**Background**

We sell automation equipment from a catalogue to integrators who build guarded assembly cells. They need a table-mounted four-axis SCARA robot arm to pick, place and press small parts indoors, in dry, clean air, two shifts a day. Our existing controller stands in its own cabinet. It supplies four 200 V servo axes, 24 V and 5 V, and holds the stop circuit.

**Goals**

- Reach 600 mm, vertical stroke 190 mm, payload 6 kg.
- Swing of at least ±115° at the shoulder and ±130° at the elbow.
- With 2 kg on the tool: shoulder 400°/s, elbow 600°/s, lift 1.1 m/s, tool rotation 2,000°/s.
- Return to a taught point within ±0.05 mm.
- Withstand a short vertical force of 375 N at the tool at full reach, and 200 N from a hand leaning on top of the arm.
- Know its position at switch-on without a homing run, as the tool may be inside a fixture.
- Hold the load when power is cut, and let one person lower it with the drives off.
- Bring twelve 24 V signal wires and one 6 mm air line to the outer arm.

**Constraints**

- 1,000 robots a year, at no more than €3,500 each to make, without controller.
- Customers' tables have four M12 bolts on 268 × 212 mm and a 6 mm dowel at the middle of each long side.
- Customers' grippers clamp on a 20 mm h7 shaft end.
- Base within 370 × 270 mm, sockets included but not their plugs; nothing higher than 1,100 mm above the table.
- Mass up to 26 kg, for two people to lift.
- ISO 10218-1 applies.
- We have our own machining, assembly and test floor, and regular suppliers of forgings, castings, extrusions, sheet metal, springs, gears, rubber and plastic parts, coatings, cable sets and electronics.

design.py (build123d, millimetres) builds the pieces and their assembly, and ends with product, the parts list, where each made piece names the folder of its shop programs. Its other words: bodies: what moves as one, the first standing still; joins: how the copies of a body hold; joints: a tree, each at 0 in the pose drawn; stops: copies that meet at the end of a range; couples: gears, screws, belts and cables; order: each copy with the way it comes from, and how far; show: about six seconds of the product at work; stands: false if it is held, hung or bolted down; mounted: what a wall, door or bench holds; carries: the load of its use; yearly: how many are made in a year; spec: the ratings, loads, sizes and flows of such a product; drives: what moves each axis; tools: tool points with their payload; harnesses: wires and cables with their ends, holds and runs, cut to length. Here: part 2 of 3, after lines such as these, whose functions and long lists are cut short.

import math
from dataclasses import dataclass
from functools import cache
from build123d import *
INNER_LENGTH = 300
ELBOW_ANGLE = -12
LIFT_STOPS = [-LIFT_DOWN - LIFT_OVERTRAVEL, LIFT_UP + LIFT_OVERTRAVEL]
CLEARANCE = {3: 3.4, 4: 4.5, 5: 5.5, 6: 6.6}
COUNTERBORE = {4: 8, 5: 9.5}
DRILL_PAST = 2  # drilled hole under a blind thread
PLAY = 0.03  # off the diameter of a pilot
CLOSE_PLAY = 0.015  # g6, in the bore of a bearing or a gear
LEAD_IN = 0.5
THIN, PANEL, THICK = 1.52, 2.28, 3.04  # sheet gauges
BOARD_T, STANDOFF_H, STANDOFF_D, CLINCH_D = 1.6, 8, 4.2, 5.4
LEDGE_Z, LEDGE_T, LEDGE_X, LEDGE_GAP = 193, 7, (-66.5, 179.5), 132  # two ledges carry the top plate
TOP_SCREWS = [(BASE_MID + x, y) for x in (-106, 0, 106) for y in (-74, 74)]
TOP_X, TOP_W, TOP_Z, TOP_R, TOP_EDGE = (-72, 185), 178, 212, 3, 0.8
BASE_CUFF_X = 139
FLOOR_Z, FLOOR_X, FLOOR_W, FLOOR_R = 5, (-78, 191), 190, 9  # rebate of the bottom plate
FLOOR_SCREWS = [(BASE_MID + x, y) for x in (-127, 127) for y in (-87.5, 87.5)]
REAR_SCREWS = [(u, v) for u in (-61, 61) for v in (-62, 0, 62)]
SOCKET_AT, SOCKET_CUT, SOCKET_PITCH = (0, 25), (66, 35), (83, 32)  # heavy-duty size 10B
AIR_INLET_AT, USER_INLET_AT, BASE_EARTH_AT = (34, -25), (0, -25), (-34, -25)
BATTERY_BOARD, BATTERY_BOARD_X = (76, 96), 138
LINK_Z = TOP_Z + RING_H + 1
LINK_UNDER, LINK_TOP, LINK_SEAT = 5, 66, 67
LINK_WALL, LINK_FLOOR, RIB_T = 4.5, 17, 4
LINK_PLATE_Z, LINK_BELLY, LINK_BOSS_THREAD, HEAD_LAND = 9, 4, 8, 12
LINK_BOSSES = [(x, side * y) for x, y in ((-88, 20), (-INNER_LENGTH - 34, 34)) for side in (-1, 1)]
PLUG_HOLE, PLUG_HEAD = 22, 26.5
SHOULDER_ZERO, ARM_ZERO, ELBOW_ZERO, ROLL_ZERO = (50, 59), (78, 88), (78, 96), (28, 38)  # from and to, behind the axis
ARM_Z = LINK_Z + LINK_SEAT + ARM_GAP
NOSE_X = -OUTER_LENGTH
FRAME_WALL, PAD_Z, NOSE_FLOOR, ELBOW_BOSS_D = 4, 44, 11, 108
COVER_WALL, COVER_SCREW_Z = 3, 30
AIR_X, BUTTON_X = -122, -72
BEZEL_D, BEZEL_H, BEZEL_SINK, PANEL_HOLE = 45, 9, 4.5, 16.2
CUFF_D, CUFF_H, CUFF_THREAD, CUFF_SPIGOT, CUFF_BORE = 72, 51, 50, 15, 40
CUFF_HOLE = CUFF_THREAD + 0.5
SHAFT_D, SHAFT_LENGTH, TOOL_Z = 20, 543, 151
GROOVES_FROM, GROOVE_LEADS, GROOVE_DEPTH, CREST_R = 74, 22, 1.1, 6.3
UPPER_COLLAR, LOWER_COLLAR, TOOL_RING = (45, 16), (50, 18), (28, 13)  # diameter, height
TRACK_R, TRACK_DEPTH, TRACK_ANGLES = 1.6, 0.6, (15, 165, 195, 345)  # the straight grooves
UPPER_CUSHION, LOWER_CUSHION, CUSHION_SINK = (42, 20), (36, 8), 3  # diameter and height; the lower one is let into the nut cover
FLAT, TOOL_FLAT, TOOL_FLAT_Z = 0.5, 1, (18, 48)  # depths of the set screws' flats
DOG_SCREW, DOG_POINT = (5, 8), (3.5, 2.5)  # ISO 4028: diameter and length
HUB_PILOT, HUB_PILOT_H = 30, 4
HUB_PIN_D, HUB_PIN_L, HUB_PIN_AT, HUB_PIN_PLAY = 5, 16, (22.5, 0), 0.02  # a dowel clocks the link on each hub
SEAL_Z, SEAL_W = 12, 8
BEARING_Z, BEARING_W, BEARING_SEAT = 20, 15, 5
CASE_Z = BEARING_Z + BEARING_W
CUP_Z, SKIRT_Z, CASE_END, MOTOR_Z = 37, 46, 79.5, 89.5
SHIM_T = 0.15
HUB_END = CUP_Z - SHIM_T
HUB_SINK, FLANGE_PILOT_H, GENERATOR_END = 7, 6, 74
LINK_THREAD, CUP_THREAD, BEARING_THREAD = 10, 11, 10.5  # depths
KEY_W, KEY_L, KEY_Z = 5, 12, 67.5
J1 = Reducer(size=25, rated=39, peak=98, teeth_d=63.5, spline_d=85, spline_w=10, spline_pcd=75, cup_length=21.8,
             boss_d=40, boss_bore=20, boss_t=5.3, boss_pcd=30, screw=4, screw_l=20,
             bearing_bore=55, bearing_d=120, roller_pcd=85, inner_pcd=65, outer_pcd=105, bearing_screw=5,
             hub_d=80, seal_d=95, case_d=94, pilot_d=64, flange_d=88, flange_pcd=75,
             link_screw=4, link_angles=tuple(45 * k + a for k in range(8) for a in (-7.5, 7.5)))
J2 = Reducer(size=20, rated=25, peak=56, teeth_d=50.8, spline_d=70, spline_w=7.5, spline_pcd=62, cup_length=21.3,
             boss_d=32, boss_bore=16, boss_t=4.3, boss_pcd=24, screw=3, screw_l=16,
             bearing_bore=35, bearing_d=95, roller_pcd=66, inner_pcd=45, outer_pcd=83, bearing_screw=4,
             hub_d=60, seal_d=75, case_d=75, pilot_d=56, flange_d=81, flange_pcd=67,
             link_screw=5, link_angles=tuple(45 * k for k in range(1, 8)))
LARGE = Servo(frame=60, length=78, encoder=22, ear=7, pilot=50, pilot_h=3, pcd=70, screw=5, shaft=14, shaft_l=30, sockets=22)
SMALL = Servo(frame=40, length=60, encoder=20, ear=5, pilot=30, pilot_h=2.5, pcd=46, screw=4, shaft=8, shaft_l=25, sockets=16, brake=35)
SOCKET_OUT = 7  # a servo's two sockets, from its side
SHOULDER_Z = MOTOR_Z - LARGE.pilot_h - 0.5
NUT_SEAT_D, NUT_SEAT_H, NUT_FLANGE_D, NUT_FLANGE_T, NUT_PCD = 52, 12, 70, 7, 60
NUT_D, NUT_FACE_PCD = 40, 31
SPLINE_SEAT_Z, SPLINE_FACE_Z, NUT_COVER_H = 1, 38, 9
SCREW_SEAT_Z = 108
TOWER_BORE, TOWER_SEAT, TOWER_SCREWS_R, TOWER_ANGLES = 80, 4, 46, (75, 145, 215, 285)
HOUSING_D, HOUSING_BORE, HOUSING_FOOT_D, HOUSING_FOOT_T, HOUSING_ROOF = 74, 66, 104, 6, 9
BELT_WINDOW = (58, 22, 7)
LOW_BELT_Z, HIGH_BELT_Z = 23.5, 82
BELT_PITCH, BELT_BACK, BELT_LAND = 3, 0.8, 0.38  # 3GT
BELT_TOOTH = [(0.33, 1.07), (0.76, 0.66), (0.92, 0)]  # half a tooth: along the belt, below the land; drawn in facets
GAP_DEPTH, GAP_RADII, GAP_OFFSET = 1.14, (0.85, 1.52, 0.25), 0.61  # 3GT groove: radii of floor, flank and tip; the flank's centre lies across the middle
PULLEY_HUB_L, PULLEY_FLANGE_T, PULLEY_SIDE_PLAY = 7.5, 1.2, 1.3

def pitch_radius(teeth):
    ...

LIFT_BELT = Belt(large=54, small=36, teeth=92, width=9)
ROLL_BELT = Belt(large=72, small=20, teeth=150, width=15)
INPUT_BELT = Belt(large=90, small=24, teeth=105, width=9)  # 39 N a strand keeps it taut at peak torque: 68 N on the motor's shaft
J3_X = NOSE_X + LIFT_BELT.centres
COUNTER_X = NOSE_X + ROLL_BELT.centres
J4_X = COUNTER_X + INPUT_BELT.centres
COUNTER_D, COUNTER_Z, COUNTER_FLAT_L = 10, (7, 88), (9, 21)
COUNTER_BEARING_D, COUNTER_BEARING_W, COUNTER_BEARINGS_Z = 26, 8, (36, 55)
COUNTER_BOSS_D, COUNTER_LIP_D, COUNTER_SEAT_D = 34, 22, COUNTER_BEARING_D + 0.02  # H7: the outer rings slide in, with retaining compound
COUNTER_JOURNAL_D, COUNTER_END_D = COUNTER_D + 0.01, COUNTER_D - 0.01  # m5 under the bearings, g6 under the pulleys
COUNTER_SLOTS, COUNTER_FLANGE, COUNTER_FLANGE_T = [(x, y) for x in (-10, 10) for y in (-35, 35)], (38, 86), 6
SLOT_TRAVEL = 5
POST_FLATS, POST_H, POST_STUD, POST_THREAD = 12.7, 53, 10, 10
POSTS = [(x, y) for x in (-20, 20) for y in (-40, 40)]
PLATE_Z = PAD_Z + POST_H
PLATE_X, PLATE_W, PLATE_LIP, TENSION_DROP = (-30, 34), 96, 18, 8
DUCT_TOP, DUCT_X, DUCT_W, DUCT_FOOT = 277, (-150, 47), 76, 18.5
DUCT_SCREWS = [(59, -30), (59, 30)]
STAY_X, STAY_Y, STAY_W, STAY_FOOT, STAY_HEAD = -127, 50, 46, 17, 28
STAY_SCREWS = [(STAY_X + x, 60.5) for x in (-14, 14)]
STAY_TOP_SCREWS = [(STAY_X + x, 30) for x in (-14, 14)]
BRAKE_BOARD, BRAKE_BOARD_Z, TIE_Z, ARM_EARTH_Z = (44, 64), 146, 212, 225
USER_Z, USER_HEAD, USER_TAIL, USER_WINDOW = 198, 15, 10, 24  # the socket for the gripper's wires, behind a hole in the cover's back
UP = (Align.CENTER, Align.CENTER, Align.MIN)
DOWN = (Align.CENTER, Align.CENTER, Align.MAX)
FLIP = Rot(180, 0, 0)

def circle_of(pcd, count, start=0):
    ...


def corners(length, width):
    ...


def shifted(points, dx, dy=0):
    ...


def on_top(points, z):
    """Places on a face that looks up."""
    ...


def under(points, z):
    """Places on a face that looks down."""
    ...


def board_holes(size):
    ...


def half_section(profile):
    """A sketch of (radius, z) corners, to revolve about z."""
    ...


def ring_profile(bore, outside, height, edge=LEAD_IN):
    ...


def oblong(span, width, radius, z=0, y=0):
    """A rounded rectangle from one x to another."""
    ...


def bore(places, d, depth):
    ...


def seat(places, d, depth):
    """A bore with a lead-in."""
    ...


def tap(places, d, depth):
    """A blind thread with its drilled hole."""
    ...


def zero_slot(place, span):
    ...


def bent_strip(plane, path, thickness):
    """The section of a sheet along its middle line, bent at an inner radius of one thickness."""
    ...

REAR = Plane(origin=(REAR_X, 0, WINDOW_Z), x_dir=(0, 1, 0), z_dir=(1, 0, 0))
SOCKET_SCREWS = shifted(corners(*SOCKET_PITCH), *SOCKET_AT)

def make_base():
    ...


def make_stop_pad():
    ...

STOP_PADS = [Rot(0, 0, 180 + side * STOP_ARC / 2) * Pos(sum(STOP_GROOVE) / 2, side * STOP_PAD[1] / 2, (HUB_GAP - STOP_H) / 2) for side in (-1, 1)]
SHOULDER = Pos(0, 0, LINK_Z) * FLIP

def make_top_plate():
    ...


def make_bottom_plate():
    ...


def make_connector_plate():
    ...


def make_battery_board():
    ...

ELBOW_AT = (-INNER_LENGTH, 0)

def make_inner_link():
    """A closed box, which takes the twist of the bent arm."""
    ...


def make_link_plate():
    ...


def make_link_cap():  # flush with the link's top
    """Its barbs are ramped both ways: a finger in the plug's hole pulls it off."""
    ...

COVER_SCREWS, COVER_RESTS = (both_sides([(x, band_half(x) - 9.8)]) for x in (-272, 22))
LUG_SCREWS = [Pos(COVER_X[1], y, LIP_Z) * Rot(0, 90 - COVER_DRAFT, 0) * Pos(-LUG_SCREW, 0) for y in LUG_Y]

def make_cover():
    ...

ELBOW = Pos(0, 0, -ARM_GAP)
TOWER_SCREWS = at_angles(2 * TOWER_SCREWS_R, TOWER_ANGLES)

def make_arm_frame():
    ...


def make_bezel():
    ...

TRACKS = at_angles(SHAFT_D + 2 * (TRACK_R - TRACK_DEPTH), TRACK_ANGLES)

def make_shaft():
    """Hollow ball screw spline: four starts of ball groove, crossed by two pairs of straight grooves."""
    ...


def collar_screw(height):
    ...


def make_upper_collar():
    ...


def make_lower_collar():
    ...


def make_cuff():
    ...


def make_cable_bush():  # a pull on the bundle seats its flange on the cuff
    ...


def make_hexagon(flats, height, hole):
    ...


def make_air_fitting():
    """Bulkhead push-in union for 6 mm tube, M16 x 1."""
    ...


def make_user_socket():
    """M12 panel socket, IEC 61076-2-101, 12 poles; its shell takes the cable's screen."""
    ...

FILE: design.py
def make_hole_plug():
    r = PLUG_HOLE / 2
    with BuildPart() as plug:
        revolve(half_section([(0, 0), (r - 1.2, 0), (r - 1.2, -9), (r - 0.5, -9), (r + 0.4, -3.2), (r - 0.05, -1.9), (r - 0.05, 0), (PLUG_HEAD / 2, 0), (PLUG_HEAD / 2, 0.7), (0, 1)]), Axis.Z)
        with Locations((0, 0, -0.8)):
            with PolarLocations(r, 6):
                Box(r, 2, 9, align=DOWN, mode=Mode.SUBTRACT)
    return plug.part


# ================================================================ shoulder and elbow reducers
CLAMP_RING_T = PANEL
CASE_RING, FLANGE_RING = 2, 1.5  # O-ring cords
MOTOR_RING, MOTOR_GROOVE = 54, (2.4, 1.2)  # the O-ring under a servo: its bore, and its groove's width and depth
WASHER_D, WASHER_T = 22, 3


def hub_profile(j):
    pilot, stub, spigot = (HUB_PILOT - PLAY) / 2, (j.bearing_bore - CLOSE_PLAY) / 2, (j.boss_bore - CLOSE_PLAY) / 2
    return [(0, -HUB_PILOT_H), (pilot, -HUB_PILOT_H, LEAD_IN), (pilot, 0), (j.hub_d / 2 - 0.8, 0), (j.hub_d / 2, 2), (j.hub_d / 2, BEARING_Z, LEAD_IN), (stub, BEARING_Z),
            (stub, CUP_Z - 1.5, LEAD_IN), (j.boss_d / 2, CUP_Z - 1.5), (j.boss_d / 2, HUB_END), (spigot, HUB_END), (spigot, CUP_Z + 4, LEAD_IN), (0, CUP_Z + 4)]


def make_hub(j):
    with BuildPart() as hub:
        revolve(half_section(hub_profile(j)), Axis.Z)
        ring_screws = under(j.inner_screws, 0)
        bore(ring_screws, COUNTERBORE[j.bearing_screw], HUB_SINK)
        bore(ring_screws, CLEARANCE[j.bearing_screw], BEARING_Z)
        tap(under(j.link_screws, 0), j.link_screw, LINK_THREAD)
        seat(under([HUB_PIN_AT], 0), HUB_PIN_D, HUB_PIN_L / 2)
        bore(under([HUB_PIN_AT], 0), HUB_PIN_D - 0.2, HUB_PIN_L / 2 + DRILL_PAST)
        tap(on_top(j.cup_screws, HUB_END), j.screw, CUP_THREAD)
    return hub.part


def make_hub_pin():
    with BuildPart() as pin:
        Cylinder(HUB_PIN_D / 2, HUB_PIN_L, align=UP)
        chamfer(pin.edges().filter_by(GeomType.CIRCLE), 0.3)
    return pin.part


def case_profile(j):
    rim, body, floor, ring = j.bearing_d / 2 + 2.5, j.case_d / 2, j.spline_z + j.spline_w, j.spline_d / 2 + 0.5 + CASE_RING
    return [(j.bearing_d / 2, CASE_Z - BEARING_SEAT, LEAD_IN), (rim, CASE_Z - BEARING_SEAT, LEAD_IN), (rim, SKIRT_Z, LEAD_IN), (body, SKIRT_Z), (body, CASE_END, LEAD_IN),
            (j.pilot_d / 2, CASE_END, 0.8), (j.pilot_d / 2, floor), (j.spline_d / 2, floor), (j.spline_d / 2, CASE_Z + 1.6, 0.3), (ring, CASE_Z + 1.6), (ring, CASE_Z),
            (j.bearing_d / 2, CASE_Z)]


def make_case(j):
    with BuildPart() as case:
        revolve(half_section(case_profile(j)), Axis.Z)
        bore(on_top(j.spline_screws, CASE_END), j.screw, CASE_END - j.spline_z - j.spline_w)
        tap(on_top(j.flange_screws, CASE_END), j.screw, j.flange_thread)
        bore(on_top(j.outer_screws, SKIRT_Z), CLEARANCE[j.bearing_screw], SKIRT_Z - CASE_Z)
    return case.part


def flange_profile(j):
    pilot, tip = (j.pilot_d - PLAY) / 2, CASE_END - FLANGE_PILOT_H
    return [(LARGE.pilot / 2, tip, LEAD_IN), (pilot, tip, LEAD_IN), (pilot, CASE_END), (j.flange_d / 2, CASE_END, LEAD_IN), (j.flange_d / 2, MOTOR_Z, LEAD_IN),
            (LARGE.pilot / 2, MOTOR_Z, LEAD_IN)]


def flange_groove(j):
    """Diameter, from, to."""
    return j.pilot_d - 2.5, CASE_END - 4, CASE_END - 2


def make_flange(j):
    d, start, end = flange_groove(j)
    with BuildPart() as flange:
        revolve(half_section(flange_profile(j)), Axis.Z)
        revolve(half_section([(d / 2, start), (d, start), (d, end), (d / 2, end)]), Axis.Z, mode=Mode.SUBTRACT)
        bore(on_top(j.flange_screws, MOTOR_Z), CLEARANCE[j.screw], MOTOR_Z - CASE_END)
        bore(on_top(motor_screws(LARGE), MOTOR_Z), LARGE.screw, MOTOR_Z - CASE_END)
        with BuildSketch(Plane.XY.offset(MOTOR_Z)):
            Circle((MOTOR_RING + FLANGE_RING + MOTOR_GROOVE[0]) / 2)
            Circle((MOTOR_RING + FLANGE_RING - MOTOR_GROOVE[0]) / 2, mode=Mode.SUBTRACT)
        extrude(amount=-MOTOR_GROOVE[1], mode=Mode.SUBTRACT)
    return flange.part


def make_clamp_ring(j):
    with BuildPart() as ring:
        Cylinder(j.boss_d / 2, CLAMP_RING_T, align=UP)
        Hole(j.boss_bore / 2 - 1)
        with Locations(*j.cup_screws):
            Hole(CLEARANCE[j.screw] / 2)
    return ring.part


def make_friction_shim(j):
    """With it, the cup's screws hold three times the peak torque."""
    with BuildPart() as shim:
        Cylinder(j.boss_d / 2, SHIM_T, align=UP)
        Hole(j.boss_bore / 2 + 0.25)
        with Locations(*j.cup_screws):
            Hole(CLEARANCE[j.screw] / 2)
    return shim.part


def make_j1_hub():
    return make_hub(J1)


def make_j2_hub():
    return make_hub(J2)


def make_j1_housing():
    return make_case(J1)


def make_j2_housing():
    return make_case(J2)


def make_j1_motor_flange():
    return make_flange(J1)


def make_j2_motor_flange():
    return make_flange(J2)


def make_j1_clamp_ring():
    return make_clamp_ring(J1)


def make_j2_clamp_ring():
    return make_clamp_ring(J2)


SPACER_PROFILE = ring_profile(LARGE.shaft + 0.5, 20, SHOULDER_Z - GENERATOR_END, 0.3)
WASHER_PROFILE = ring_profile(CLEARANCE[5], WASHER_D, WASHER_T, 0.3)


def make_generator_spacer():
    with BuildPart() as spacer:
        revolve(half_section(SPACER_PROFILE), Axis.Z)
    return spacer.part


def make_end_washer():
    with BuildPart() as washer:
        revolve(half_section(WASHER_PROFILE), Axis.Z)
    return washer.part


def make_circular_spline(j):
    with BuildPart() as ring:
        revolve(half_section(ring_profile(j.teeth_d + 0.1, j.spline_d, j.spline_w, 0.7)), Axis.Z)
        with Locations(*j.spline_screws):
            Hole(j.screw / 2 + 0.25)
    return ring.part


def make_flexspline(j):
    r, boss, top = j.teeth_d / 2 - 0.2, j.boss_d / 2, j.cup_length + j.spline_w
    with BuildPart() as cup:
        revolve(half_section([(j.boss_bore / 2, 0, LEAD_IN), (boss, 0), (boss, 0.4), (r - 0.4, 0.4, 2.5), (r - 0.4, j.cup_length - 1), (r, j.cup_length), (r, top),
                              (r - 1, top), (r - 1, 1, 2.2), (boss, 1), (boss, j.boss_t), (j.boss_bore / 2, j.boss_t)]), Axis.Z)
        with Locations(*j.cup_screws):
            Hole(j.screw / 2 + 0.25)
    return cup.part


def make_wave_generator(j):
    """With its hub bored and keyed for the servo's shaft."""
    r, w, hub = j.teeth_d / 2 - 1.4, j.spline_w - 0.3, GENERATOR_END - j.spline_z
    with BuildPart() as plug:
        revolve(half_section([(LARGE.shaft / 2, 0), (r, 0, LEAD_IN), (r, w), (r - 2, w), (r - 2, w - 2), (r - 5.5, w - 2), (r - 5.5, w), (12.5, w), (12.5, hub),
                              (LARGE.shaft / 2, hub, LEAD_IN)]), Axis.Z)
        Box(LARGE.shaft / 2 + 2.3, KEY_W, hub, align=(Align.MIN, Align.CENTER, Align.MIN), mode=Mode.SUBTRACT)
    return plug.part


def make_roller_outer(j):
    p, mid = j.roller_pcd / 2 + 0.25, BEARING_W / 2
    with BuildPart() as ring:
        revolve(half_section([(p, 0), (j.bearing_d / 2, 0, 0.75), (j.bearing_d / 2, BEARING_W, 0.75), (p, BEARING_W), (p, mid + 4.2), (p + 4.2, mid), (p, mid - 4.2)]), Axis.Z)
        with Locations(*under(j.outer_screws, 0)):
            CounterBoreHole(CLEARANCE[j.bearing_screw] / 2, COUNTERBORE[j.bearing_screw] / 2, j.bearing_screw + 0.4)
    return ring.part


def make_roller_inner(j):
    # the row of crossed rollers is drawn as one ridge
    p, mid = j.roller_pcd / 2, BEARING_W / 2
    with BuildPart() as ring:
        revolve(half_section([(j.bearing_bore / 2, 0, 0.75), (p - 0.25, 0), (p - 0.25, mid - 4.2), (p + 0.2, mid - 4.2), (p + 4.4, mid), (p + 0.2, mid + 4.2), (p - 0.25, mid + 4.2),
                              (p - 0.25, BEARING_W), (j.bearing_bore / 2, BEARING_W, 0.75)]), Axis.Z)
        with Locations(*j.inner_screws):
            Hole(j.bearing_screw / 2)
    return ring.part


def make_lip_seal(j):
    r, out = j.hub_d / 2, j.seal_d / 2
    with BuildPart() as seal:
        revolve(half_section([(r + 1.7, 0), (out, 0, 0.6), (out, SEAL_W, 0.6), (out - 2, SEAL_W), (out - 2, 2.2), (r + 2.6, 2.2), (r + 3, 7.5), (r + 1.8, 7.5), (r, 5.8),
                              (r + 1.6, 2.2)]), Axis.Z)
    return seal.part


def make_o_ring(inside, cord):
    with BuildPart() as ring:
        Torus((inside + cord) / 2, cord / 2)
    return ring.part


def key_outline(width, length, x=0, z=0):
    with BuildSketch(Plane.YZ.offset(x)) as outline:
        with Locations((0, z)):
            SlotOverall(length, width, rotation=90)
    return outline.sketch


def make_key(width, length):
    with BuildPart() as key:
        extrude(key_outline(width, length), amount=width)
    return key.part


# ================================================================ servos
def motor_screws(servo):
    return circle_of(servo.pcd, 4, 45)


def socket_at(servo, side):
    """The mouth of the power socket (side -1) or the encoder socket (side 1)."""
    return side * servo.sockets / 2, servo.frame / 2 + SOCKET_OUT, servo.length - 4


def make_servo_case(s):
    with BuildPart() as case:
        with BuildSketch():
            RectangleRounded(s.frame, s.frame, s.frame / 12)
        extrude(amount=s.length)
        with BuildSketch(Plane.XY.offset(s.ear)):
            with Locations(*corners(s.frame, s.frame)):
                RectangleRounded(4 * s.screw + 1, 4 * s.screw + 1, s.screw)
        extrude(amount=s.length, mode=Mode.SUBTRACT)
        revolve(half_section([(0, 0), (0, -s.pilot_h), (s.pilot / 2, -s.pilot_h, LEAD_IN), (s.pilot / 2, 0)]), Axis.Z)
        bore(on_top(motor_screws(s), s.ear), CLEARANCE[s.screw], s.ear)
        bore([Pos(0, 0, s.length)], s.shaft + 4.05, s.length + s.pilot_h)
        bore([Pos(0, 0, s.length - 8)], 0.85 * s.frame, s.length - 20)
        with Locations(socket_at(s, -1), socket_at(s, 1)):
            Box(15, 2 * SOCKET_OUT + 1, 16, align=DOWN)
            Box(13.2, 10.4, 10, align=DOWN, mode=Mode.SUBTRACT)
    return case.part


def make_servo_stator(s):
    with BuildPart() as stator:
        revolve(Pos(0, 0, 12) * half_section(ring_profile(s.frame / 2 + 1, 0.85 * s.frame, s.length - 20, 2)), Axis.Z)
    return stator.part


def make_servo_brake(s):
    """The motor's own spring-applied holding brake, between its stator and its encoder."""
    with BuildPart() as brake:
        with BuildSketch(Plane.XY.offset(s.length)):
            Rectangle(s.frame, s.frame)
            with Locations(*corners(s.frame, s.frame)):
                RectangleRounded(4 * s.screw + 1, 4 * s.screw + 1, s.screw, mode=Mode.SUBTRACT)
        extrude(amount=s.brake)
        bore([Pos(0, 0, s.length + s.brake)], s.shaft + 4.05, s.brake)
    return brake.part


def make_servo_encoder(s):
    with BuildPart() as cap:
        with Locations((0, 0, s.length + s.brake)):
            Cylinder(0.45 * s.frame, s.encoder, align=UP)
            Cylinder(s.shaft / 2 + 2.5, s.encoder / 2, align=UP, mode=Mode.SUBTRACT)
        fillet(cap.edges().sort_by(Axis.Z)[-1], 3)
    return cap.part


def servo_rotor(s):
    """Shaft, journals and magnet core."""
    r, journal, core, shoulder, end = s.shaft / 2, s.shaft / 2 + 2, s.frame / 4, -s.pilot_h - 0.5, s.length + s.brake + 8
    revolve(half_section([(0, -s.shaft_l), (r, -s.shaft_l, LEAD_IN), (r, shoulder), (journal, shoulder), (journal, 12.1), (core, 12.1), (core, s.length - 8.1),
                          (journal, s.length - 8.1), (journal, end), (0, end)]), Axis.Z)


def shaft_flat(d, start, length):
    with Locations((d / 2, 0, start)):
        Box(2 * FLAT, d, length, align=UP, mode=Mode.SUBTRACT)


def make_large_rotor():
    with BuildPart() as rotor:
        servo_rotor(LARGE)
        extrude(key_outline(KEY_W, KEY_L, LARGE.shaft / 2 - 3, KEY_Z - MOTOR_Z), amount=KEY_W, mode=Mode.SUBTRACT)
        bore(under([(0, 0)], -LARGE.shaft_l), 5, 12)
    return rotor.part


SMALL_MOTOR_Z = PLATE_Z + THICK


def make_small_rotor():
    with BuildPart() as rotor:
        servo_rotor(SMALL)
        shaft_flat(SMALL.shaft, -13, 9)
    return rotor.part


# ================================================================ belt drives
PLATE_SECTION = Plane.XZ, [(PLATE_X[0], THICK / 2), (PLATE_X[1] + THICK / 2, THICK / 2), (PLATE_X[1] + THICK / 2, -PLATE_LIP)]
TENSION_PLACES = [Pos(PLATE_X[1] + THICK, y, -TENSION_DROP) * Rot(0, 90, 0) for _, y in POSTS[:2]]


def make_motor_plate():
    """Two screws in its lip bear on the rear posts and draw the belt tight."""
    with BuildPart() as plate:
        extrude(bent_strip(*PLATE_SECTION, THICK), amount=PLATE_W / 2, both=True)
        bore([Pos(0, 0, THICK)], SMALL.pilot + 0.3, THICK)
        bore(on_top(motor_screws(SMALL), THICK), CLINCH_D, THICK)
        with BuildSketch():
            with Locations(*POSTS):
                SlotCenterToCenter(SLOT_TRAVEL, CLEARANCE[4])
        extrude(amount=THICK, mode=Mode.SUBTRACT)
        bore(TENSION_PLACES, 3, THICK)
    return plate.part


POST_RELIEF, POST_CORNERS = (4.6, 2), 15  # diameter and width of the thread's relief; a circle just outside the hexagon
POST_PROFILE = [(0, -POST_STUD), (3, -POST_STUD, 0.7), (3, 0), (POST_CORNERS / 2, 0, 1.2), (POST_CORNERS / 2, POST_H, 1.2), (0, POST_H)]


def make_post():
    with BuildPart() as post:
        revolve(half_section(POST_PROFILE), Axis.Z)
        revolve(half_section([(POST_RELIEF[0] / 2, 0), (POST_RELIEF[0] / 2, -POST_RELIEF[1]), (4, -POST_RELIEF[1]), (4, 0)]), Axis.Z, mode=Mode.SUBTRACT)
        tap([Pos(0, 0, POST_H)], 4, POST_THREAD)
        with BuildSketch():
            RegularPolygon(POST_FLATS / 2, 6, major_radius=False)
        extrude(amount=POST_H, both=True, mode=Mode.INTERSECT)
    return post.part


def tip_radius(teeth):
    return pitch_radius(teeth) - BELT_LAND


def pulley_length(width):
    return PULLEY_HUB_L + 2 * PULLEY_FLANGE_T + width + PULLEY_SIDE_PLAY


def pulley_reach(width):
    """From the end of the hub to the middle of the belt."""
    return (pulley_length(width) + PULLEY_HUB_L) / 2


def gap_side(teeth):
    """One side of a 3GT groove on +x: the middle of its floor, then ends and middles of the arcs of its flank and its rounded tip."""
    (floor, flank, tip), r = GAP_RADII, tip_radius(teeth)
    floor_centre, flank_centre = Vector(r - GAP_DEPTH + floor, 0), Vector(r, -GAP_OFFSET)
    apart = math.acos((flank_centre.length ** 2 + (r - tip) ** 2 - (flank + tip) ** 2) / (2 * flank_centre.length * (r - tip)))
    tip_centre = flank_centre.normalized().rotate(Axis.Z, math.degrees(apart)) * (r - tip)
    low, high, out = (floor_centre - flank_centre).normalized(), (tip_centre - flank_centre).normalized(), tip_centre.normalized()
    return [Vector(r - GAP_DEPTH, 0), *[flank_centre + v.normalized() * flank for v in (low, low + high, high)], *[tip_centre + v.normalized() * tip for v in (out - high, out)]]


def tooth_points(teeth):
    """Ends and middles of all the arcs round a pulley."""
    floor, *side = gap_side(teeth)
    pitch = [*[Vector(p.X, -p.Y) for p in side[::-1]], floor, *side, Vector(tip_radius(teeth), 0).rotate(Axis.Z, 180 / teeth)]
    return [p.rotate(Axis.Z, 360 * k / teeth) for k in range(teeth) for p in pitch]


def toothed(teeth):
    """A pulley's section."""
    points = tooth_points(teeth)
    return Face(Wire([Edge.make_three_point_arc(*arc) for arc in zip(points[::2], points[1::2], points[2::2] + points[:1])]))


SET_SCREWS = [Rot(0, 0, turn) * Pos(0, 0, PULLEY_HUB_L / 2) * Rot(0, 90, 0) for turn in (0, 90)]


def make_pulley(teeth, width, shaft, flanged=True):
    with BuildPart() as pulley:
        Cylinder(shaft / 2 + 5, PULLEY_HUB_L + PULLEY_FLANGE_T, align=UP)
        if flanged:
            with Locations((0, 0, PULLEY_HUB_L), (0, 0, pulley_length(width) - PULLEY_FLANGE_T)):
                Cylinder(tip_radius(teeth) + 2, PULLEY_FLANGE_T, align=UP)
        with Locations(*SET_SCREWS):
            Cylinder(2, shaft + 5, align=UP, mode=Mode.SUBTRACT)
        extrude(Pos(0, 0, PULLEY_HUB_L + PULLEY_FLANGE_T) * toothed(teeth), amount=width + PULLEY_SIDE_PLAY, dir=(0, 0, 1))
        Hole(shaft / 2)
    return pulley.part


def make_belt(belt):
    """A tooth lies at the far side of the large pulley."""
    r1, r2, c = pitch_radius(belt.large), pitch_radius(belt.small), belt.centres
    lean = math.asin((r1 - r2) / c)
    wrap, run = r1 * (math.pi / 2 + lean), c * math.cos(lean)

    def point(s, h):
        side, s = math.copysign(1, s), abs(s)
        turn = min(s, wrap) / r1 + max(s - wrap - run, 0) / r2
        along = min(max(s - wrap, 0), run) / run
        r = r1 + (r2 - r1) * along + h
        return c * along - r * math.cos(turn), side * r * math.sin(turn)

    flank = [(-u, h) for u, h in BELT_TOOTH[::-1]] + BELT_TOOTH
    inside = [point((k - belt.teeth // 2) * BELT_PITCH + u, -BELT_LAND - h) for k in range(belt.teeth) for u, h in flank]
    with BuildPart() as loop:
        with BuildLine() as back:
            ThreePointArc(*[point(s, BELT_BACK) for s in (-wrap, 0, wrap)])
            ThreePointArc(point(wrap + run, BELT_BACK), (c + r2 + BELT_BACK, 0), point(-wrap - run, BELT_BACK))
            for side in (-1, 1):
                Line(point(side * wrap, BELT_BACK), point(side * (wrap + run), BELT_BACK))
        extrude(Pos(0, 0, -belt.width / 2) * Face(back.wire(), [Wire.make_polygon(inside)]), amount=belt.width, dir=(0, 0, 1))
    return loop.part


PULLEY_WEB = 6
NUT_FACE_SCREWS = circle_of(NUT_FACE_PCD, 4, 45)
ROLL_TEETH_Z = (LOW_BELT_Z - 8.5 - SPLINE_FACE_Z, LOW_BELT_Z + 8.5 - SPLINE_FACE_Z)
LIFT_TEETH_Z = (-PULLEY_WEB, PULLEY_WEB)


def nut_pulley_profile(teeth, span):
    """A cup over the nut, whose face lies on z = 0."""
    cup, r = (NUT_D + PLAY) / 2, tip_radius(teeth)
    neck = [(cup + 4, span[1]), (cup + 4, PULLEY_WEB, LEAD_IN)] if span[1] < PULLEY_WEB else []
    return [(cup, span[0], LEAD_IN), (r, span[0]), (r, span[1]), *neck, (SHAFT_D / 2 + 1, PULLEY_WEB, LEAD_IN), (SHAFT_D / 2 + 1, 0), (cup, 0)]


def make_nut_pulley(teeth, span):
    """Turned from toothed 3GT pulley bar."""
    with BuildPart() as pulley:
        revolve(half_section([(min(p[0], tip_radius(teeth) - 2.5), *p[1:]) for p in nut_pulley_profile(teeth, span)]), Axis.Z)
        bore(on_top(NUT_FACE_SCREWS, PULLEY_WEB), CLEARANCE[4], PULLEY_WEB)
        with BuildSketch(Plane.XY.offset(span[0])):
            add(toothed(teeth))
            Circle(tip_radius(teeth) - 3, mode=Mode.SUBTRACT)
        extrude(amount=span[1] - span[0])
    return pulley.part


def make_screw_nut_pulley():
    return make_nut_pulley(LIFT_BELT.large, LIFT_TEETH_Z)


def make_spline_nut_pulley():
    return make_nut_pulley(ROLL_BELT.large, ROLL_TEETH_Z)


COUNTER_COLLAR_Z = (COUNTER_BEARINGS_Z[0] + COUNTER_BEARING_W, COUNTER_BEARINGS_Z[1])
COUNTERSHAFT_PROFILE = [(0, COUNTER_Z[0]), (COUNTER_END_D / 2, COUNTER_Z[0], LEAD_IN), (COUNTER_END_D / 2, COUNTER_COLLAR_Z[0]), (6.5, COUNTER_COLLAR_Z[0], 0.3),
                        (6.5, COUNTER_COLLAR_Z[1], 0.3), (COUNTER_END_D / 2, COUNTER_COLLAR_Z[1]), (COUNTER_END_D / 2, COUNTER_Z[1], LEAD_IN), (0, COUNTER_Z[1])]
COUNTER_FLATS = [(COUNTER_Z[0], COUNTER_FLAT_L[0]), (COUNTER_Z[1] - COUNTER_FLAT_L[1], COUNTER_FLAT_L[1])]

def make_countershaft():
    with BuildPart() as shaft:
        revolve(half_section(COUNTERSHAFT_PROFILE), Axis.Z)
        with Locations(*[(0, 0, z) for z in COUNTER_BEARINGS_Z]):
            Cylinder(COUNTER_JOURNAL_D / 2, COUNTER_BEARING_W, align=UP)
        for start, length in COUNTER_FLATS:
            shaft_flat(COUNTER_D, start, length)
    return shaft.part


CIRCLIP_Z, CIRCLIP_GROOVE, CIRCLIP_T = COUNTER_BEARINGS_Z[1] + COUNTER_BEARING_W, (27.2, 1.3), 1.2  # DIN 472
COUNTER_BOSS_Z = (COUNTER_BEARINGS_Z[0] - 2, CIRCLIP_Z + 4)


def make_countershaft_housing():
    low, high = COUNTER_BOSS_Z
    with BuildPart() as housing:
        with Locations((0, 0, low)):
            Cylinder(COUNTER_BOSS_D / 2, high - low, align=UP)
        chamfer(housing.edges().filter_by(GeomType.CIRCLE), LEAD_IN)
        with BuildSketch(Plane.XY.offset(PAD_Z)):
            Rectangle(*COUNTER_FLANGE)
            with Locations(*COUNTER_SLOTS):
                SlotCenterToCenter(SLOT_TRAVEL, CLEARANCE[5], mode=Mode.SUBTRACT)
        extrude(amount=COUNTER_FLANGE_T)
        bore([Pos(0, 0, high)], COUNTER_LIP_D, high - low)
        seat([Pos(0, 0, high)], COUNTER_SEAT_D, high - COUNTER_BEARINGS_Z[0])
        bore(under([(0, 0)], CIRCLIP_Z), *CIRCLIP_GROOVE)
    return housing.part


def make_circlip():
    r = CIRCLIP_GROOVE[0] / 2
    with BuildPart() as clip:
        with BuildSketch():
            Circle(r)
            with Locations((0, -0.5)):
                Circle(r - 2.3, mode=Mode.SUBTRACT)
            with Locations((-4.6, 3.4 - r), (4.6, 3.4 - r)):
                Circle(2.2)
                Circle(1, mode=Mode.SUBTRACT)
            Rectangle(5.3, 2 * r, align=(Align.CENTER, Align.MAX), mode=Mode.SUBTRACT)
        extrude(amount=CIRCLIP_T)
    return clip.part


def make_ring(inside, outside, height, edge=0.1):
    with BuildPart() as ring:
        revolve(half_section(ring_profile(inside, outside, height, edge)), Axis.Z)
    return ring.part


# ================================================================ nose
NUT_SCREWS = circle_of(NUT_PCD, 6, 30)
BALL_ROWS_Z, BALL_D, BALL_PCD, BALLS = (-3, 8), 4, 42.5, 20  # each nut turns on two rows of balls


def raceways():
    with Locations(*[(0, 0, z) for z in BALL_ROWS_Z]):
        Torus(BALL_PCD / 2, BALL_D / 2 + PLAY, mode=Mode.SUBTRACT)


def make_ball_row():
    with BuildPart() as row:
        Cylinder(BALL_PCD / 2 + 0.5, 1.5)
        Hole(BALL_PCD / 2 - 0.5)
        with PolarLocations(BALL_PCD / 2, BALLS):
            Sphere(BALL_D / 2)
    return row.part


def make_nut_ring():
    """The flanged outer ring of either nut: flange below z = 0, seat above."""
    r = BALL_PCD - NUT_D / 2
    with BuildPart() as ring:
        revolve(half_section([(r, -NUT_FLANGE_T), (NUT_FLANGE_D / 2, -NUT_FLANGE_T), (NUT_FLANGE_D / 2, 0), (NUT_SEAT_D / 2, 0), (NUT_SEAT_D / 2, NUT_SEAT_H, LEAD_IN),
                              (r, NUT_SEAT_H)]), Axis.Z)
        raceways()
        bore(on_top(NUT_SCREWS, 0), CLEARANCE[4], NUT_FLANGE_T)
    return ring.part


SPLINE_NUT, SCREW_NUT = (-NUT_FLANGE_T, SPLINE_FACE_Z - SPLINE_SEAT_Z), (-22, SCREW_SEAT_Z - HIGH_BELT_Z)  # free end, pulley face


def make_nut(end, face):
    with BuildPart() as nut:
        revolve(Pos(0, 0, end) * half_section(ring_profile(SHAFT_D + 2 * PLAY, NUT_D, face - end)), Axis.Z)
        raceways()
        bore(on_top(NUT_FACE_SCREWS, face), 4, 8)
    return nut.part


def make_spline_nut():
    with BuildPart() as nut:
        add(make_nut(*SPLINE_NUT))
        with Locations(*on_top(TRACKS, SPLINE_NUT[0] + 1)):  # its four rows of balls are drawn as ribs
            Cylinder(TRACK_R - PLAY, SPLINE_NUT[1] - SPLINE_NUT[0] - 2, align=UP)
    return nut.part


NUT_COVER_SINK_D, NUT_COVER_SINK = 7.5, 4.5
CUSHION_SEAT = LOWER_CUSHION[0] / 2 + 2  # with room to bulge
NUT_COVER_PROFILE = [(CUSHION_SEAT, 0, 0.3), (NUT_FLANGE_D / 2, 0, 0.6), (NUT_FLANGE_D / 2, NUT_COVER_H), (NUT_D / 2 + 1, NUT_COVER_H, 0.3), (NUT_D / 2 + 1, NUT_COVER_H - 1),
                     (SHAFT_D / 2 + 1, NUT_COVER_H - 1), (SHAFT_D / 2 + 1, CUSHION_SINK, 0.3), (CUSHION_SEAT, CUSHION_SINK)]


def make_nut_cover():
    with BuildPart() as cover:
        revolve(half_section(NUT_COVER_PROFILE), Axis.Z)
        with Locations(*under(NUT_SCREWS, 0)):
            CounterBoreHole(CLEARANCE[4] / 2, NUT_COVER_SINK_D / 2, NUT_COVER_SINK)
        zero_slot(FLIP, ROLL_ZERO)
    return cover.part


NUT_HOUSING_PROFILE = [(HOUSING_BORE / 2, PAD_Z - 3, LEAD_IN), ((TOWER_BORE - PLAY) / 2, PAD_Z - 3, LEAD_IN), ((TOWER_BORE - PLAY) / 2, PAD_Z), (HOUSING_FOOT_D / 2, PAD_Z, LEAD_IN),
                       (HOUSING_FOOT_D / 2, PAD_Z + HOUSING_FOOT_T, LEAD_IN), (HOUSING_D / 2, PAD_Z + HOUSING_FOOT_T), (HOUSING_D / 2, SCREW_SEAT_Z, LEAD_IN),
                       (NUT_SEAT_D / 2, SCREW_SEAT_Z, LEAD_IN), (NUT_SEAT_D / 2, SCREW_SEAT_Z - HOUSING_ROOF), (HOUSING_BORE / 2, SCREW_SEAT_Z - HOUSING_ROOF)]


def make_nut_housing():
    with BuildPart() as housing:
        revolve(half_section(NUT_HOUSING_PROFILE), Axis.Z)
        with BuildSketch(Plane.YZ):
            with Locations((0, HIGH_BELT_Z)):
                RectangleRounded(*BELT_WINDOW)
        extrude(amount=HOUSING_D, mode=Mode.SUBTRACT)
        bore(on_top(NUT_SCREWS, SCREW_SEAT_Z), 4, HOUSING_ROOF)
        bore(under(TOWER_SCREWS, PAD_Z), CLEARANCE[5], HOUSING_FOOT_T)
    return housing.part


STOP_TUBE_Z = SCREW_SEAT_Z + NUT_FLANGE_T
STOP_TUBE_H = TOOL_Z + SHAFT_LENGTH - UPPER_COLLAR[1] + LIFT_STOPS[0] - UPPER_CUSHION[1] - ARM_Z - STOP_TUBE_Z
STOP_TUBE_WALL, STOP_TUBE_ROOF, LIMITER_D = 3, 4.5, 6  # steel limiters carry the nut's screws through the plastic


def make_stop_tube():  # carries the cushion that the upper collar lands on
    w, foot, rim, top = STOP_TUBE_WALL, NUT_D / 2 + 2, NUT_FLANGE_D / 2 + 0.2, UPPER_COLLAR[0] / 2
    with BuildPart() as tube:
        revolve(half_section([(foot, 0, 1), (rim, 0), (rim + 0.1, -2), (rim + 2, -2), (rim + 2.1, 0), (rim + 2, w), (foot + w, w, 0.8), (top, STOP_TUBE_H, 1),
                              (SHAFT_D / 2 + 1, STOP_TUBE_H), (SHAFT_D / 2 + 1.1, STOP_TUBE_H - STOP_TUBE_ROOF), (top - w, STOP_TUBE_H - STOP_TUBE_ROOF, 1.5)]), Axis.Z)
        bore(on_top(NUT_SCREWS, w), LIMITER_D + 0.2, w)
    return tube.part


# ================================================================ duct plate and stay
def z_section(head, leg, foot, top):
    """The middle line of a Z that stands on the frame's pads."""
    half = THICK / 2
    return [(head, top - half), (leg + half, top - half), (leg + half, PAD_Z + half), (leg + foot, PAD_Z + half)]


DUCT_SECTION = Plane.XZ, z_section(*DUCT_X, DUCT_FOOT, DUCT_TOP)
STAY_SECTION = Plane.YZ.offset(STAY_X), z_section(STAY_Y - STAY_HEAD, STAY_Y, STAY_FOOT, DUCT_TOP - THICK)


def make_duct_plate():
    """Carries the cuff, the air fitting, the user socket and the release button, so that the cover slides up the conduit without them."""
    with BuildPart() as plate:
        extrude(bent_strip(*DUCT_SECTION, THICK), amount=DUCT_W / 2, both=True)
        bore([Pos(0, 0, DUCT_TOP)], CUFF_HOLE, THICK)
        bore(on_top([(AIR_X, 0), (BUTTON_X, 0)], DUCT_TOP), PANEL_HOLE, THICK)
        bore(on_top(STAY_TOP_SCREWS, DUCT_TOP) + under(DUCT_SCREWS, PAD_Z), CLEARANCE[4], THICK)
        bore([Pos(DUCT_X[1], 0, ARM_EARTH_Z) * Rot(0, -90, 0)], 4, THICK)
        bore([Pos(DUCT_X[1], 0, USER_Z) * Rot(0, -90, 0)], PANEL_HOLE, THICK)
    return plate.part


TIE_SLOT, TIE_BRIDGE = (8, 4), 10


def make_stay():
    """Props the duct plate, and carries the brake board and a bridge for a cable tie."""
    with BuildPart() as stay:
        extrude(bent_strip(*STAY_SECTION, THICK), amount=STAY_W / 2, both=True)
        bore(under(STAY_SCREWS, PAD_Z), CLEARANCE[4], THICK)
        bore(on_top(STAY_TOP_SCREWS, DUCT_TOP - THICK), CLINCH_D, THICK)
        with BuildSketch(Plane.XZ.offset(-STAY_Y)):
            with Locations(*shifted(board_holes(BRAKE_BOARD), STAY_X, BRAKE_BOARD_Z)):
                Circle(STANDOFF_D / 2)
            with Locations(*[(STAY_X, TIE_Z + side * TIE_BRIDGE / 2) for side in (-1, 1)]):
                SlotOverall(*TIE_SLOT)
        extrude(amount=-THICK, mode=Mode.SUBTRACT)
    return stay.part


# ================================================================ connector and fasteners
SOCKET_FLANGE_T, SOCKET_BACK = 4, 10


def make_socket_housing():
    """Heavy-duty bulkhead housing, size 10B, with its locking lever."""
    with BuildPart() as housing:
        extrude(oblong((-46.5, 46.5), 43, 4), amount=SOCKET_FLANGE_T)
        extrude(oblong((-36.5, 36.5), 43, 4), amount=28)
        with Locations((0, -22.5, 12)):
            Box(60, 2, 22, align=UP)
        extrude(oblong((-32, 32), 34, 2), amount=28, mode=Mode.SUBTRACT)
        bore(on_top(corners(*SOCKET_PITCH), SOCKET_FLANGE_T), CLEARANCE[4], SOCKET_FLANGE_T)
    return housing.part


def contacts(middle, columns, rows):
    return [(middle + 5 * (c - (columns - 1) / 2), 5 * (r - (rows - 1) / 2)) for c in range(columns) for r in range(rows)]


POWER_MODULE, SIGNAL_MODULE = 14, -20
POWER_CONTACTS, SIGNAL_CONTACTS = contacts(POWER_MODULE, 6, 4), contacts(SIGNAL_MODULE, 3, 4)


def make_socket_insert():
    with BuildPart() as insert:
        extrude(oblong((-32, 32), 34, 2, -SOCKET_BACK), amount=SOCKET_BACK + 16)
        with Locations(*on_top(POWER_CONTACTS + SIGNAL_CONTACTS, 16)):
            Cylinder(0.8, 9, align=UP)
    return insert.part


CAP_HEAD = {3: (5.5, 2.5), 4: (7, 3), 5: (8.5, 4), 6: (10, 5)}  # head, key
CAPTIVE_WASHER = {4: (9, 0.8), 5: (10, 1)}  # diameter, thickness
BUTTON_HEAD = {3: (5.7, 1.65, 2), 4: (7.6, 2.2, 2.5)}  # head, height, key


def make_screw(profile, key, depth):
    with BuildPart() as screw:
        revolve(half_section(profile), Axis.Z)
        with BuildSketch(Plane.XY.offset(profile[-1][1])):
            RegularPolygon(key / 2, 6, major_radius=False)
        extrude(amount=-depth, mode=Mode.SUBTRACT)
    return screw.part


@cache
def cap_screw(d, length):
    head, key = CAP_HEAD[d]
    return make_screw([(0, -length), (d / 2, -length, 0.1 * d), (d / 2, 0), (head / 2, 0), (head / 2, d, 0.1 * d), (0, d)], key, 0.55 * d)


def washer_screw(d, length):
    """A cap screw with a captive washer."""
    (head, key), (washer, t) = CAP_HEAD[d], CAPTIVE_WASHER[d]
    return make_screw([(0, t - length), (d / 2, t - length, 0.1 * d), (d / 2, 0), (washer / 2, 0), (washer / 2, t), (head / 2, t), (head / 2, t + d, 0.1 * d), (0, t + d)],
                      key, 0.55 * d)


@cache
def button_screw(d, length):
    head, height, key = BUTTON_HEAD[d]
    return make_screw([(0, -length), (d / 2, -length, 0.1 * d), (d / 2, 0), (head / 2, 0), (head / 2, 0.2 * height), (0.38 * head, 0.7 * height), (0.23 * head, height), (0, height)],
                      key, 0.6 * height)


@cache
def set_screw(d, length):
    return make_screw([(0, -length), (d / 2, -length, 0.45), (d / 2, 0), (0, 0)], d / 2, length / 2)


def dog_screw():
    (d, length), (dog, tip) = DOG_SCREW, DOG_POINT
    return make_screw([(0, -length), (dog / 2, -length, 0.3), (dog / 2, tip - length), (d / 2, tip - length, 0.3), (d / 2, 0), (0, 0)], d / 2, 3)


def make_clinch_nut():
    with BuildPart() as nut:
        revolve(half_section([(2, -0.9), (CLINCH_D / 2, -0.9), (CLINCH_D / 2, 0), (3.95, 0), (3.95, 2), (2, 2)]), Axis.Z)
    return nut.part


def make_lock_nut():
    with BuildPart() as nut:
        add(make_hexagon(7, 3.2, 4))
        revolve(half_section([(2, 3.2), (3.3, 3.2), (3.3, 5, LEAD_IN), (2, 5)]), Axis.Z)
    return nut.part


def make_stud():
    with BuildPart() as stud:
        revolve(half_section([(0, 0), (2, 0), (2, 12, 0.45), (0, 12)]), Axis.Z)
    return stud.part


def make_insert():
    with BuildPart() as insert:
        Cylinder(2.5, 7, align=DOWN)
        Hole(2)
    return insert.part


# ================================================================ places
LINK = Pos(0, 0, LINK_Z)
ARM = Pos(-INNER_LENGTH, 0, ARM_Z) * Rot(0, 0, ELBOW_ANGLE)
JOINT = {J1: SHOULDER, J2: ARM * ELBOW}
ELBOW_HUB = LINK * Pos(*ELBOW_AT, LINK_SEAT)
NOSE = ARM * Pos(NOSE_X, 0, 0)
SHAFT = NOSE * Pos(0, 0, TOOL_Z - ARM_Z)
COLLAR_TURN = 80
UPPER = SHAFT * Pos(0, 0, SHAFT_LENGTH - UPPER_COLLAR[1]) * Rot(0, 0, COLLAR_TURN)
LOWER = SHAFT * Pos(0, 0, GROOVES_FROM) * Rot(0, 0, COLLAR_TURN) * FLIP
SPLINE = NOSE * Pos(0, 0, SPLINE_SEAT_Z)
NUT_COVER = SPLINE * Pos(0, 0, -NUT_FLANGE_T - NUT_COVER_H)
SCREW = NOSE * Pos(0, 0, SCREW_SEAT_Z) * FLIP
LIFT, ROLL, COUNTER = (ARM * Pos(x, 0, 0) for x in (J3_X, J4_X, COUNTER_X))
LIFT_PULLEY = LIFT * Pos(0, 0, HIGH_BELT_Z + pulley_reach(LIFT_BELT.width)) * FLIP
ROLL_PULLEY = ROLL * Pos(0, 0, HIGH_BELT_Z + pulley_reach(INPUT_BELT.width)) * FLIP
WHEEL = COUNTER * Pos(0, 0, HIGH_BELT_Z - pulley_reach(INPUT_BELT.width))
PINION = COUNTER * Pos(0, 0, LOW_BELT_Z - pulley_reach(ROLL_BELT.width))
MOTOR = {1: SHOULDER * Pos(0, 0, MOTOR_Z), 2: JOINT[J2] * Pos(0, 0, MOTOR_Z), 3: LIFT * Pos(0, 0, SMALL_MOTOR_Z), 4: ROLL * Pos(0, 0, SMALL_MOTOR_Z)}
STATOR = MOTOR | {1: MOTOR[1] * Rot(0, 0, -90)}  # the shoulder servo's sockets face the rear window
PANEL_IN = REAR.location
PANEL_OUT = PANEL_IN * Pos(0, 0, PANEL)
SOCKET = PANEL_OUT * Pos(*SOCKET_AT)
CUFFS = [Pos(BASE_CUFF_X, 0, TOP_Z), ARM * Pos(0, 0, DUCT_TOP)]
AIR = [PANEL_OUT * Pos(*AIR_INLET_AT), ARM * Pos(AIR_X, 0, DUCT_TOP + BEZEL_H)]
USER = [PANEL_OUT * Pos(*USER_INLET_AT), ARM * Pos(DUCT_X[1] + THICK, 0, USER_Z) * Rot(0, 90, 0)]
BUTTON = ARM * Pos(BUTTON_X, 0, DUCT_TOP + BEZEL_H - BEZEL_SINK)
BATTERY = Pos(BATTERY_BOARD_X, 0, FLOOR_Z - PANEL + STANDOFF_H)
RELEASE = ARM * Pos(STAY_X, STAY_Y + THICK - STANDOFF_H, BRAKE_BOARD_Z) * Rot(90, 0, 0)
BOARD_FIXINGS = [board * Pos(*p) for board, size in ((BATTERY, BATTERY_BOARD), (RELEASE, BRAKE_BOARD)) for p in board_holes(size)]
EARTH = [PANEL_OUT * Pos(*BASE_EARTH_AT) * FLIP, ARM * Pos(DUCT_X[1] + THICK, 0, ARM_EARTH_Z) * Rot(0, -90, 0)]
TERMINAL_T = 0.8


def placed(frame, places, piece):
    return [frame * place * piece for place in places]


def pulley_screws(frame, shaft):
    return [frame * place * Pos(0, 0, shaft / 2 - flat + 4) * set_screw(4, 4) for place, flat in zip(SET_SCREWS, (FLAT, 0))]


if __name__ == "__main__":
    large_case, large_stator, large_rotor, large_encoder = make_servo_case(LARGE), make_servo_stator(LARGE), make_large_rotor(), make_servo_encoder(LARGE)
    small_case, small_stator, small_rotor, small_encoder = make_servo_case(SMALL), make_servo_stator(SMALL), make_small_rotor(), make_servo_encoder(SMALL)
    small_brake, stop_pad, hub_pin, user_socket, socket_nut = make_servo_brake(SMALL), make_stop_pad(), make_hub_pin(), make_user_socket(), make_hexagon(19, 3, 16)
    spacer, end_washer, key, motor_ring = make_generator_spacer(), make_end_washer(), make_key(KEY_W, KEY_L), make_o_ring(MOTOR_RING, FLANGE_RING)
    post, motor_plate, nut_ring, ball_row, bezel = make_post(), make_motor_plate(), make_nut_ring(), make_ball_row(), make_bezel()
    cuff, cuff_nut, bush, air_fitting, panel_nut = make_cuff(), make_hexagon(58, 6, CUFF_THREAD), make_cable_bush(), make_air_fitting(), make_hexagon(19, 2.5, 16)
    inner_race, outer_race = make_ring(COUNTER_D, 15.1, COUNTER_BEARING_W, 0.3), make_ring(15.2, COUNTER_BEARING_D, COUNTER_BEARING_W, 0.3)
    limiter, standoff = make_ring(4.3, LIMITER_D, STOP_TUBE_WALL), make_ring(3, STANDOFF_D, STANDOFF_H)
    clinch_nut, stud, earth_nut, insert = make_clinch_nut(), make_stud(), make_lock_nut(), make_insert()
    assembly = Compound(children=[
        Pos(0, 0, 0) * make_base(),  # Base-1
        Pos(0, 0, 0) * make_top_plate(),  # Top plate-1
        *placed(Pos(), under(TOP_SCREWS, LEDGE_Z - LEDGE_T), cap_screw(6, 16)),  # Top plate screw
        Pos(0, 0, FLOOR_Z - PANEL) * make_bottom_plate(),  # Bottom plate-1
        *placed(Pos(), under(FLOOR_SCREWS, FLOOR_Z - PANEL), button_screw(4, 10)),  # Bottom screw
        PANEL_IN * make_connector_plate(),  # Connector plate-1
        *placed(PANEL_OUT, on_top(REAR_SCREWS, 0), button_screw(4, 10)),  # Rear screw
        SOCKET * make_socket_housing(),  # Connector housing-1
        SOCKET * make_socket_insert(),  # Connector insert-1
        *placed(PANEL_OUT, on_top(SOCKET_SCREWS, SOCKET_FLANGE_T), cap_screw(4, 10)),  # Connector screw
        *placed(PANEL_IN, under(SOCKET_SCREWS, 0), clinch_nut),  # Clinch nut
        BATTERY * make_battery_board(),  # Battery board-1
        JOINT[J1] * make_j1_hub(),  # J1 hub-1
        JOINT[J1] * Pos(0, 0, SEAL_Z) * make_lip_seal(J1),  # J1 seal-1
        JOINT[J1] * Pos(0, 0, BEARING_Z) * make_roller_outer(J1),  # J1 bearing outer ring-1
        JOINT[J1] * Pos(0, 0, BEARING_Z) * make_roller_inner(J1),  # J1 bearing inner ring-1
        JOINT[J1] * Pos(0, 0, HUB_END) * make_friction_shim(J1),  # J1 friction shim-1
        JOINT[J1] * Pos(0, 0, CUP_Z) * make_flexspline(J1),  # J1 flexspline-1
        JOINT[J1] * Pos(0, 0, CUP_Z + J1.boss_t) * make_j1_clamp_ring(),  # J1 clamp ring-1
        JOINT[J1] * Pos(0, 0, J1.spline_z) * make_circular_spline(J1),  # J1 circular spline-1
        JOINT[J1] * Pos(0, 0, J1.spline_z) * make_wave_generator(J1),  # J1 wave generator-1
        JOINT[J1] * make_j1_housing(),  # J1 housing-1
        JOINT[J1] * make_j1_motor_flange(),  # J1 motor flange-1
        JOINT[J1] * Pos(0, 0, CASE_Z + 0.8) * make_o_ring(J1.spline_d + 1, CASE_RING),  # J1 housing O-ring-1
        JOINT[J1] * Pos(0, 0, CASE_END - 3) * make_o_ring(flange_groove(J1)[0], FLANGE_RING),  # J1 flange O-ring-1
        *placed(JOINT[J1], under(J1.link_screws, -LINK_FLOOR), cap_screw(J1.link_screw, 25)),  # J1 link screw
        *placed(JOINT[J1], under(J1.inner_screws, HUB_SINK), cap_screw(J1.bearing_screw, 25)),  # J1 hub screw
        *placed(JOINT[J1], on_top(J1.cup_screws, CUP_Z + J1.boss_t + CLAMP_RING_T), cap_screw(J1.screw, 16)),  # J1 cup screw
        *placed(JOINT[J1], under(J1.spline_screws, J1.spline_z), cap_screw(J1.screw, J1.screw_l)),  # J1 spline screw
        *placed(JOINT[J1], on_top(J1.outer_screws, SKIRT_Z), cap_screw(J1.bearing_screw, 35)),  # J1 bearing screw
        *placed(JOINT[J1], on_top(J1.flange_screws, MOTOR_Z), cap_screw(J1.screw, J1.screw_l)),  # J1 flange screw
        *placed(JOINT[J1], on_top(motor_screws(LARGE), MOTOR_Z + LARGE.ear), cap_screw(LARGE.screw, 16)),  # J1 motor screw
        ELBOW_HUB * make_j2_hub(),  # J2 hub-1
        JOINT[J2] * Pos(0, 0, SEAL_Z) * make_lip_seal(J2),  # J2 seal-1
        JOINT[J2] * Pos(0, 0, BEARING_Z) * make_roller_outer(J2),  # J2 bearing outer ring-1
        ELBOW_HUB * Pos(0, 0, BEARING_Z) * make_roller_inner(J2),  # J2 bearing inner ring-1
        ELBOW_HUB * Pos(0, 0, HUB_END) * make_friction_shim(J2),  # J2 friction shim-1
        ELBOW_HUB * Pos(0, 0, CUP_Z) * make_flexspline(J2),  # J2 flexspline-1
        ELBOW_HUB * Pos(0, 0, CUP_Z + J2.boss_t) * make_j2_clamp_ring(),  # J2 clamp ring-1
        JOINT[J2] * Pos(0, 0, J2.spline_z) * make_circular_spline(J2),  # J2 circular spline-1
        JOINT[J2] * Pos(0, 0, J2.spline_z) * make_wave_generator(J2),  # J2 wave generator-1
        JOINT[J2] * make_j2_housing(),  # J2 housing-1
        JOINT[J2] * make_j2_motor_flange(),  # J2 motor flange-1
        JOINT[J2] * Pos(0, 0, CASE_Z + 0.8) * make_o_ring(J2.spline_d + 1, CASE_RING),  # J2 housing O-ring-1
        JOINT[J2] * Pos(0, 0, CASE_END - 3) * make_o_ring(flange_groove(J2)[0], FLANGE_RING),  # J2 flange O-ring-1
        *placed(ELBOW_HUB, under(J2.link_screws, -LINK_FLOOR), cap_screw(J2.link_screw, 25)),  # J2 link screw
        *placed(ELBOW_HUB, under(J2.inner_screws, HUB_SINK), cap_screw(J2.bearing_screw, 25)),  # J2 hub screw
        *placed(ELBOW_HUB, on_top(J2.cup_screws, CUP_Z + J2.boss_t + CLAMP_RING_T), cap_screw(J2.screw, 16)),  # J2 cup screw
        *placed(JOINT[J2], under(J2.spline_screws, J2.spline_z), cap_screw(J2.screw, J2.screw_l)),  # J2 spline screw
        *placed(JOINT[J2], on_top(J2.outer_screws, SKIRT_Z), cap_screw(J2.bearing_screw, 35)),  # J2 bearing screw
        *placed(JOINT[J2], on_top(J2.flange_screws, MOTOR_Z), cap_screw(J2.screw, J2.screw_l)),  # J2 flange screw
        *placed(JOINT[J2], on_top(motor_screws(LARGE), MOTOR_Z + LARGE.ear), cap_screw(LARGE.screw, 16)),  # J2 motor screw
        *[STATOR[k] * large_case for k in (1, 2)],  # Servo case
        *[MOTOR[k] * large_stator for k in (1, 2)],  # Servo stator
        *[MOTOR[k] * large_rotor for k in (1, 2)],  # Servo rotor
        *[MOTOR[k] * large_encoder for k in (1, 2)],  # Servo encoder
        *[JOINT[j] * Pos(0, 0, GENERATOR_END) * spacer for j in JOINT],  # Generator spacer
        *[JOINT[j] * Pos(LARGE.shaft / 2 - 3, 0, KEY_Z) * key for j in JOINT],  # Generator key
        *[JOINT[j] * Pos(0, 0, j.spline_z - WASHER_T) * end_washer for j in JOINT],  # End washer
        *[JOINT[j] * Pos(0, 0, j.spline_z - WASHER_T) * FLIP * cap_screw(5, 12) for j in JOINT],  # End screw
        *[MOTOR[k] * Pos(0, 0, -MOTOR_GROOVE[1] / 2) * motor_ring for k in (1, 2)],  # Motor O-ring
        *[JOINT[j] * place * stop_pad for j in JOINT for place in STOP_PADS],  # Stop pad
        *[hub * Pos(*HUB_PIN_AT, -HUB_PIN_L / 2) * hub_pin for hub in (SHOULDER, ELBOW_HUB)],  # Hub pin
        LINK * make_inner_link(),  # Inner link-1
        LINK * Pos(0, 0, LINK_TOP) * make_link_cap(),  # Link cap-1
        LINK * Pos(0, 0, LINK_TOP) * make_hole_plug(),  # Hole plug-1
        LINK * Pos(0, 0, LINK_PLATE_Z - THIN) * make_link_plate(),  # Link plate-1
        *placed(LINK, under(LINK_BOSSES, LINK_PLATE_Z - THIN), button_screw(4, 8)),  # Link plate screw
        ARM * make_arm_frame(),  # Arm frame-1
        ARM * make_cover(),  # Cover-1
        *placed(ARM, under(COVER_SCREWS, PAD_Z), insert),  # Cover insert
        *placed(ARM, under(COVER_SCREWS, COVER_SCREW_Z), cap_screw(4, 20)),  # Cover screw
        *placed(ARM, LUG_SCREWS, button_screw(4, 10)),  # Lug screw
        SPLINE * nut_ring,  # Spline nut ring-1
        SPLINE * make_spline_nut(),  # Spline nut-1
        *[SPLINE * Pos(0, 0, z) * ball_row for z in BALL_ROWS_Z],  # Spline nut bearing
        NUT_COVER * make_nut_cover(),  # Nut cover-1
        *placed(SPLINE, under(NUT_SCREWS, NUT_COVER_SINK - NUT_FLANGE_T - NUT_COVER_H), cap_screw(4, 20)),  # Lower flange screw
        NOSE * Pos(0, 0, SPLINE_FACE_Z) * make_spline_nut_pulley(),  # Spline nut pulley-1
        *placed(NOSE, on_top(NUT_FACE_SCREWS, SPLINE_FACE_Z + PULLEY_WEB), cap_screw(4, 12)),  # J4 pulley screw
        NOSE * make_nut_housing(),  # Nut housing-1
        *placed(NOSE, on_top(TOWER_SCREWS, PAD_Z + HOUSING_FOOT_T), cap_screw(5, 16)),  # Tower screw
        SCREW * nut_ring,  # Screw nut ring-1
        SCREW * make_nut(*SCREW_NUT),  # Screw nut-1
        *[SCREW * Pos(0, 0, z) * ball_row for z in BALL_ROWS_Z],  # Screw nut bearing
        SCREW * Pos(0, 0, SCREW_NUT[1]) * make_screw_nut_pulley(),  # Screw nut pulley-1
        *placed(SCREW, on_top(NUT_FACE_SCREWS, SCREW_NUT[1] + PULLEY_WEB), cap_screw(4, 12)),  # J3 pulley screw
        NOSE * Pos(0, 0, STOP_TUBE_Z) * make_stop_tube(),  # Stop tube-1
        *placed(NOSE, on_top(NUT_SCREWS, STOP_TUBE_Z), limiter),  # Limiter
        *placed(NOSE, on_top(NUT_SCREWS, STOP_TUBE_Z + STOP_TUBE_WALL), cap_screw(4, 16)),  # Upper flange screw
        SHAFT * make_shaft(),  # Shaft-1
        UPPER * make_upper_collar(),  # Upper collar-1
        LOWER * make_lower_collar(),  # Lower collar-1
        UPPER * collar_screw(UPPER_COLLAR[1]) * cap_screw(4, 12),  # Collar screw-1
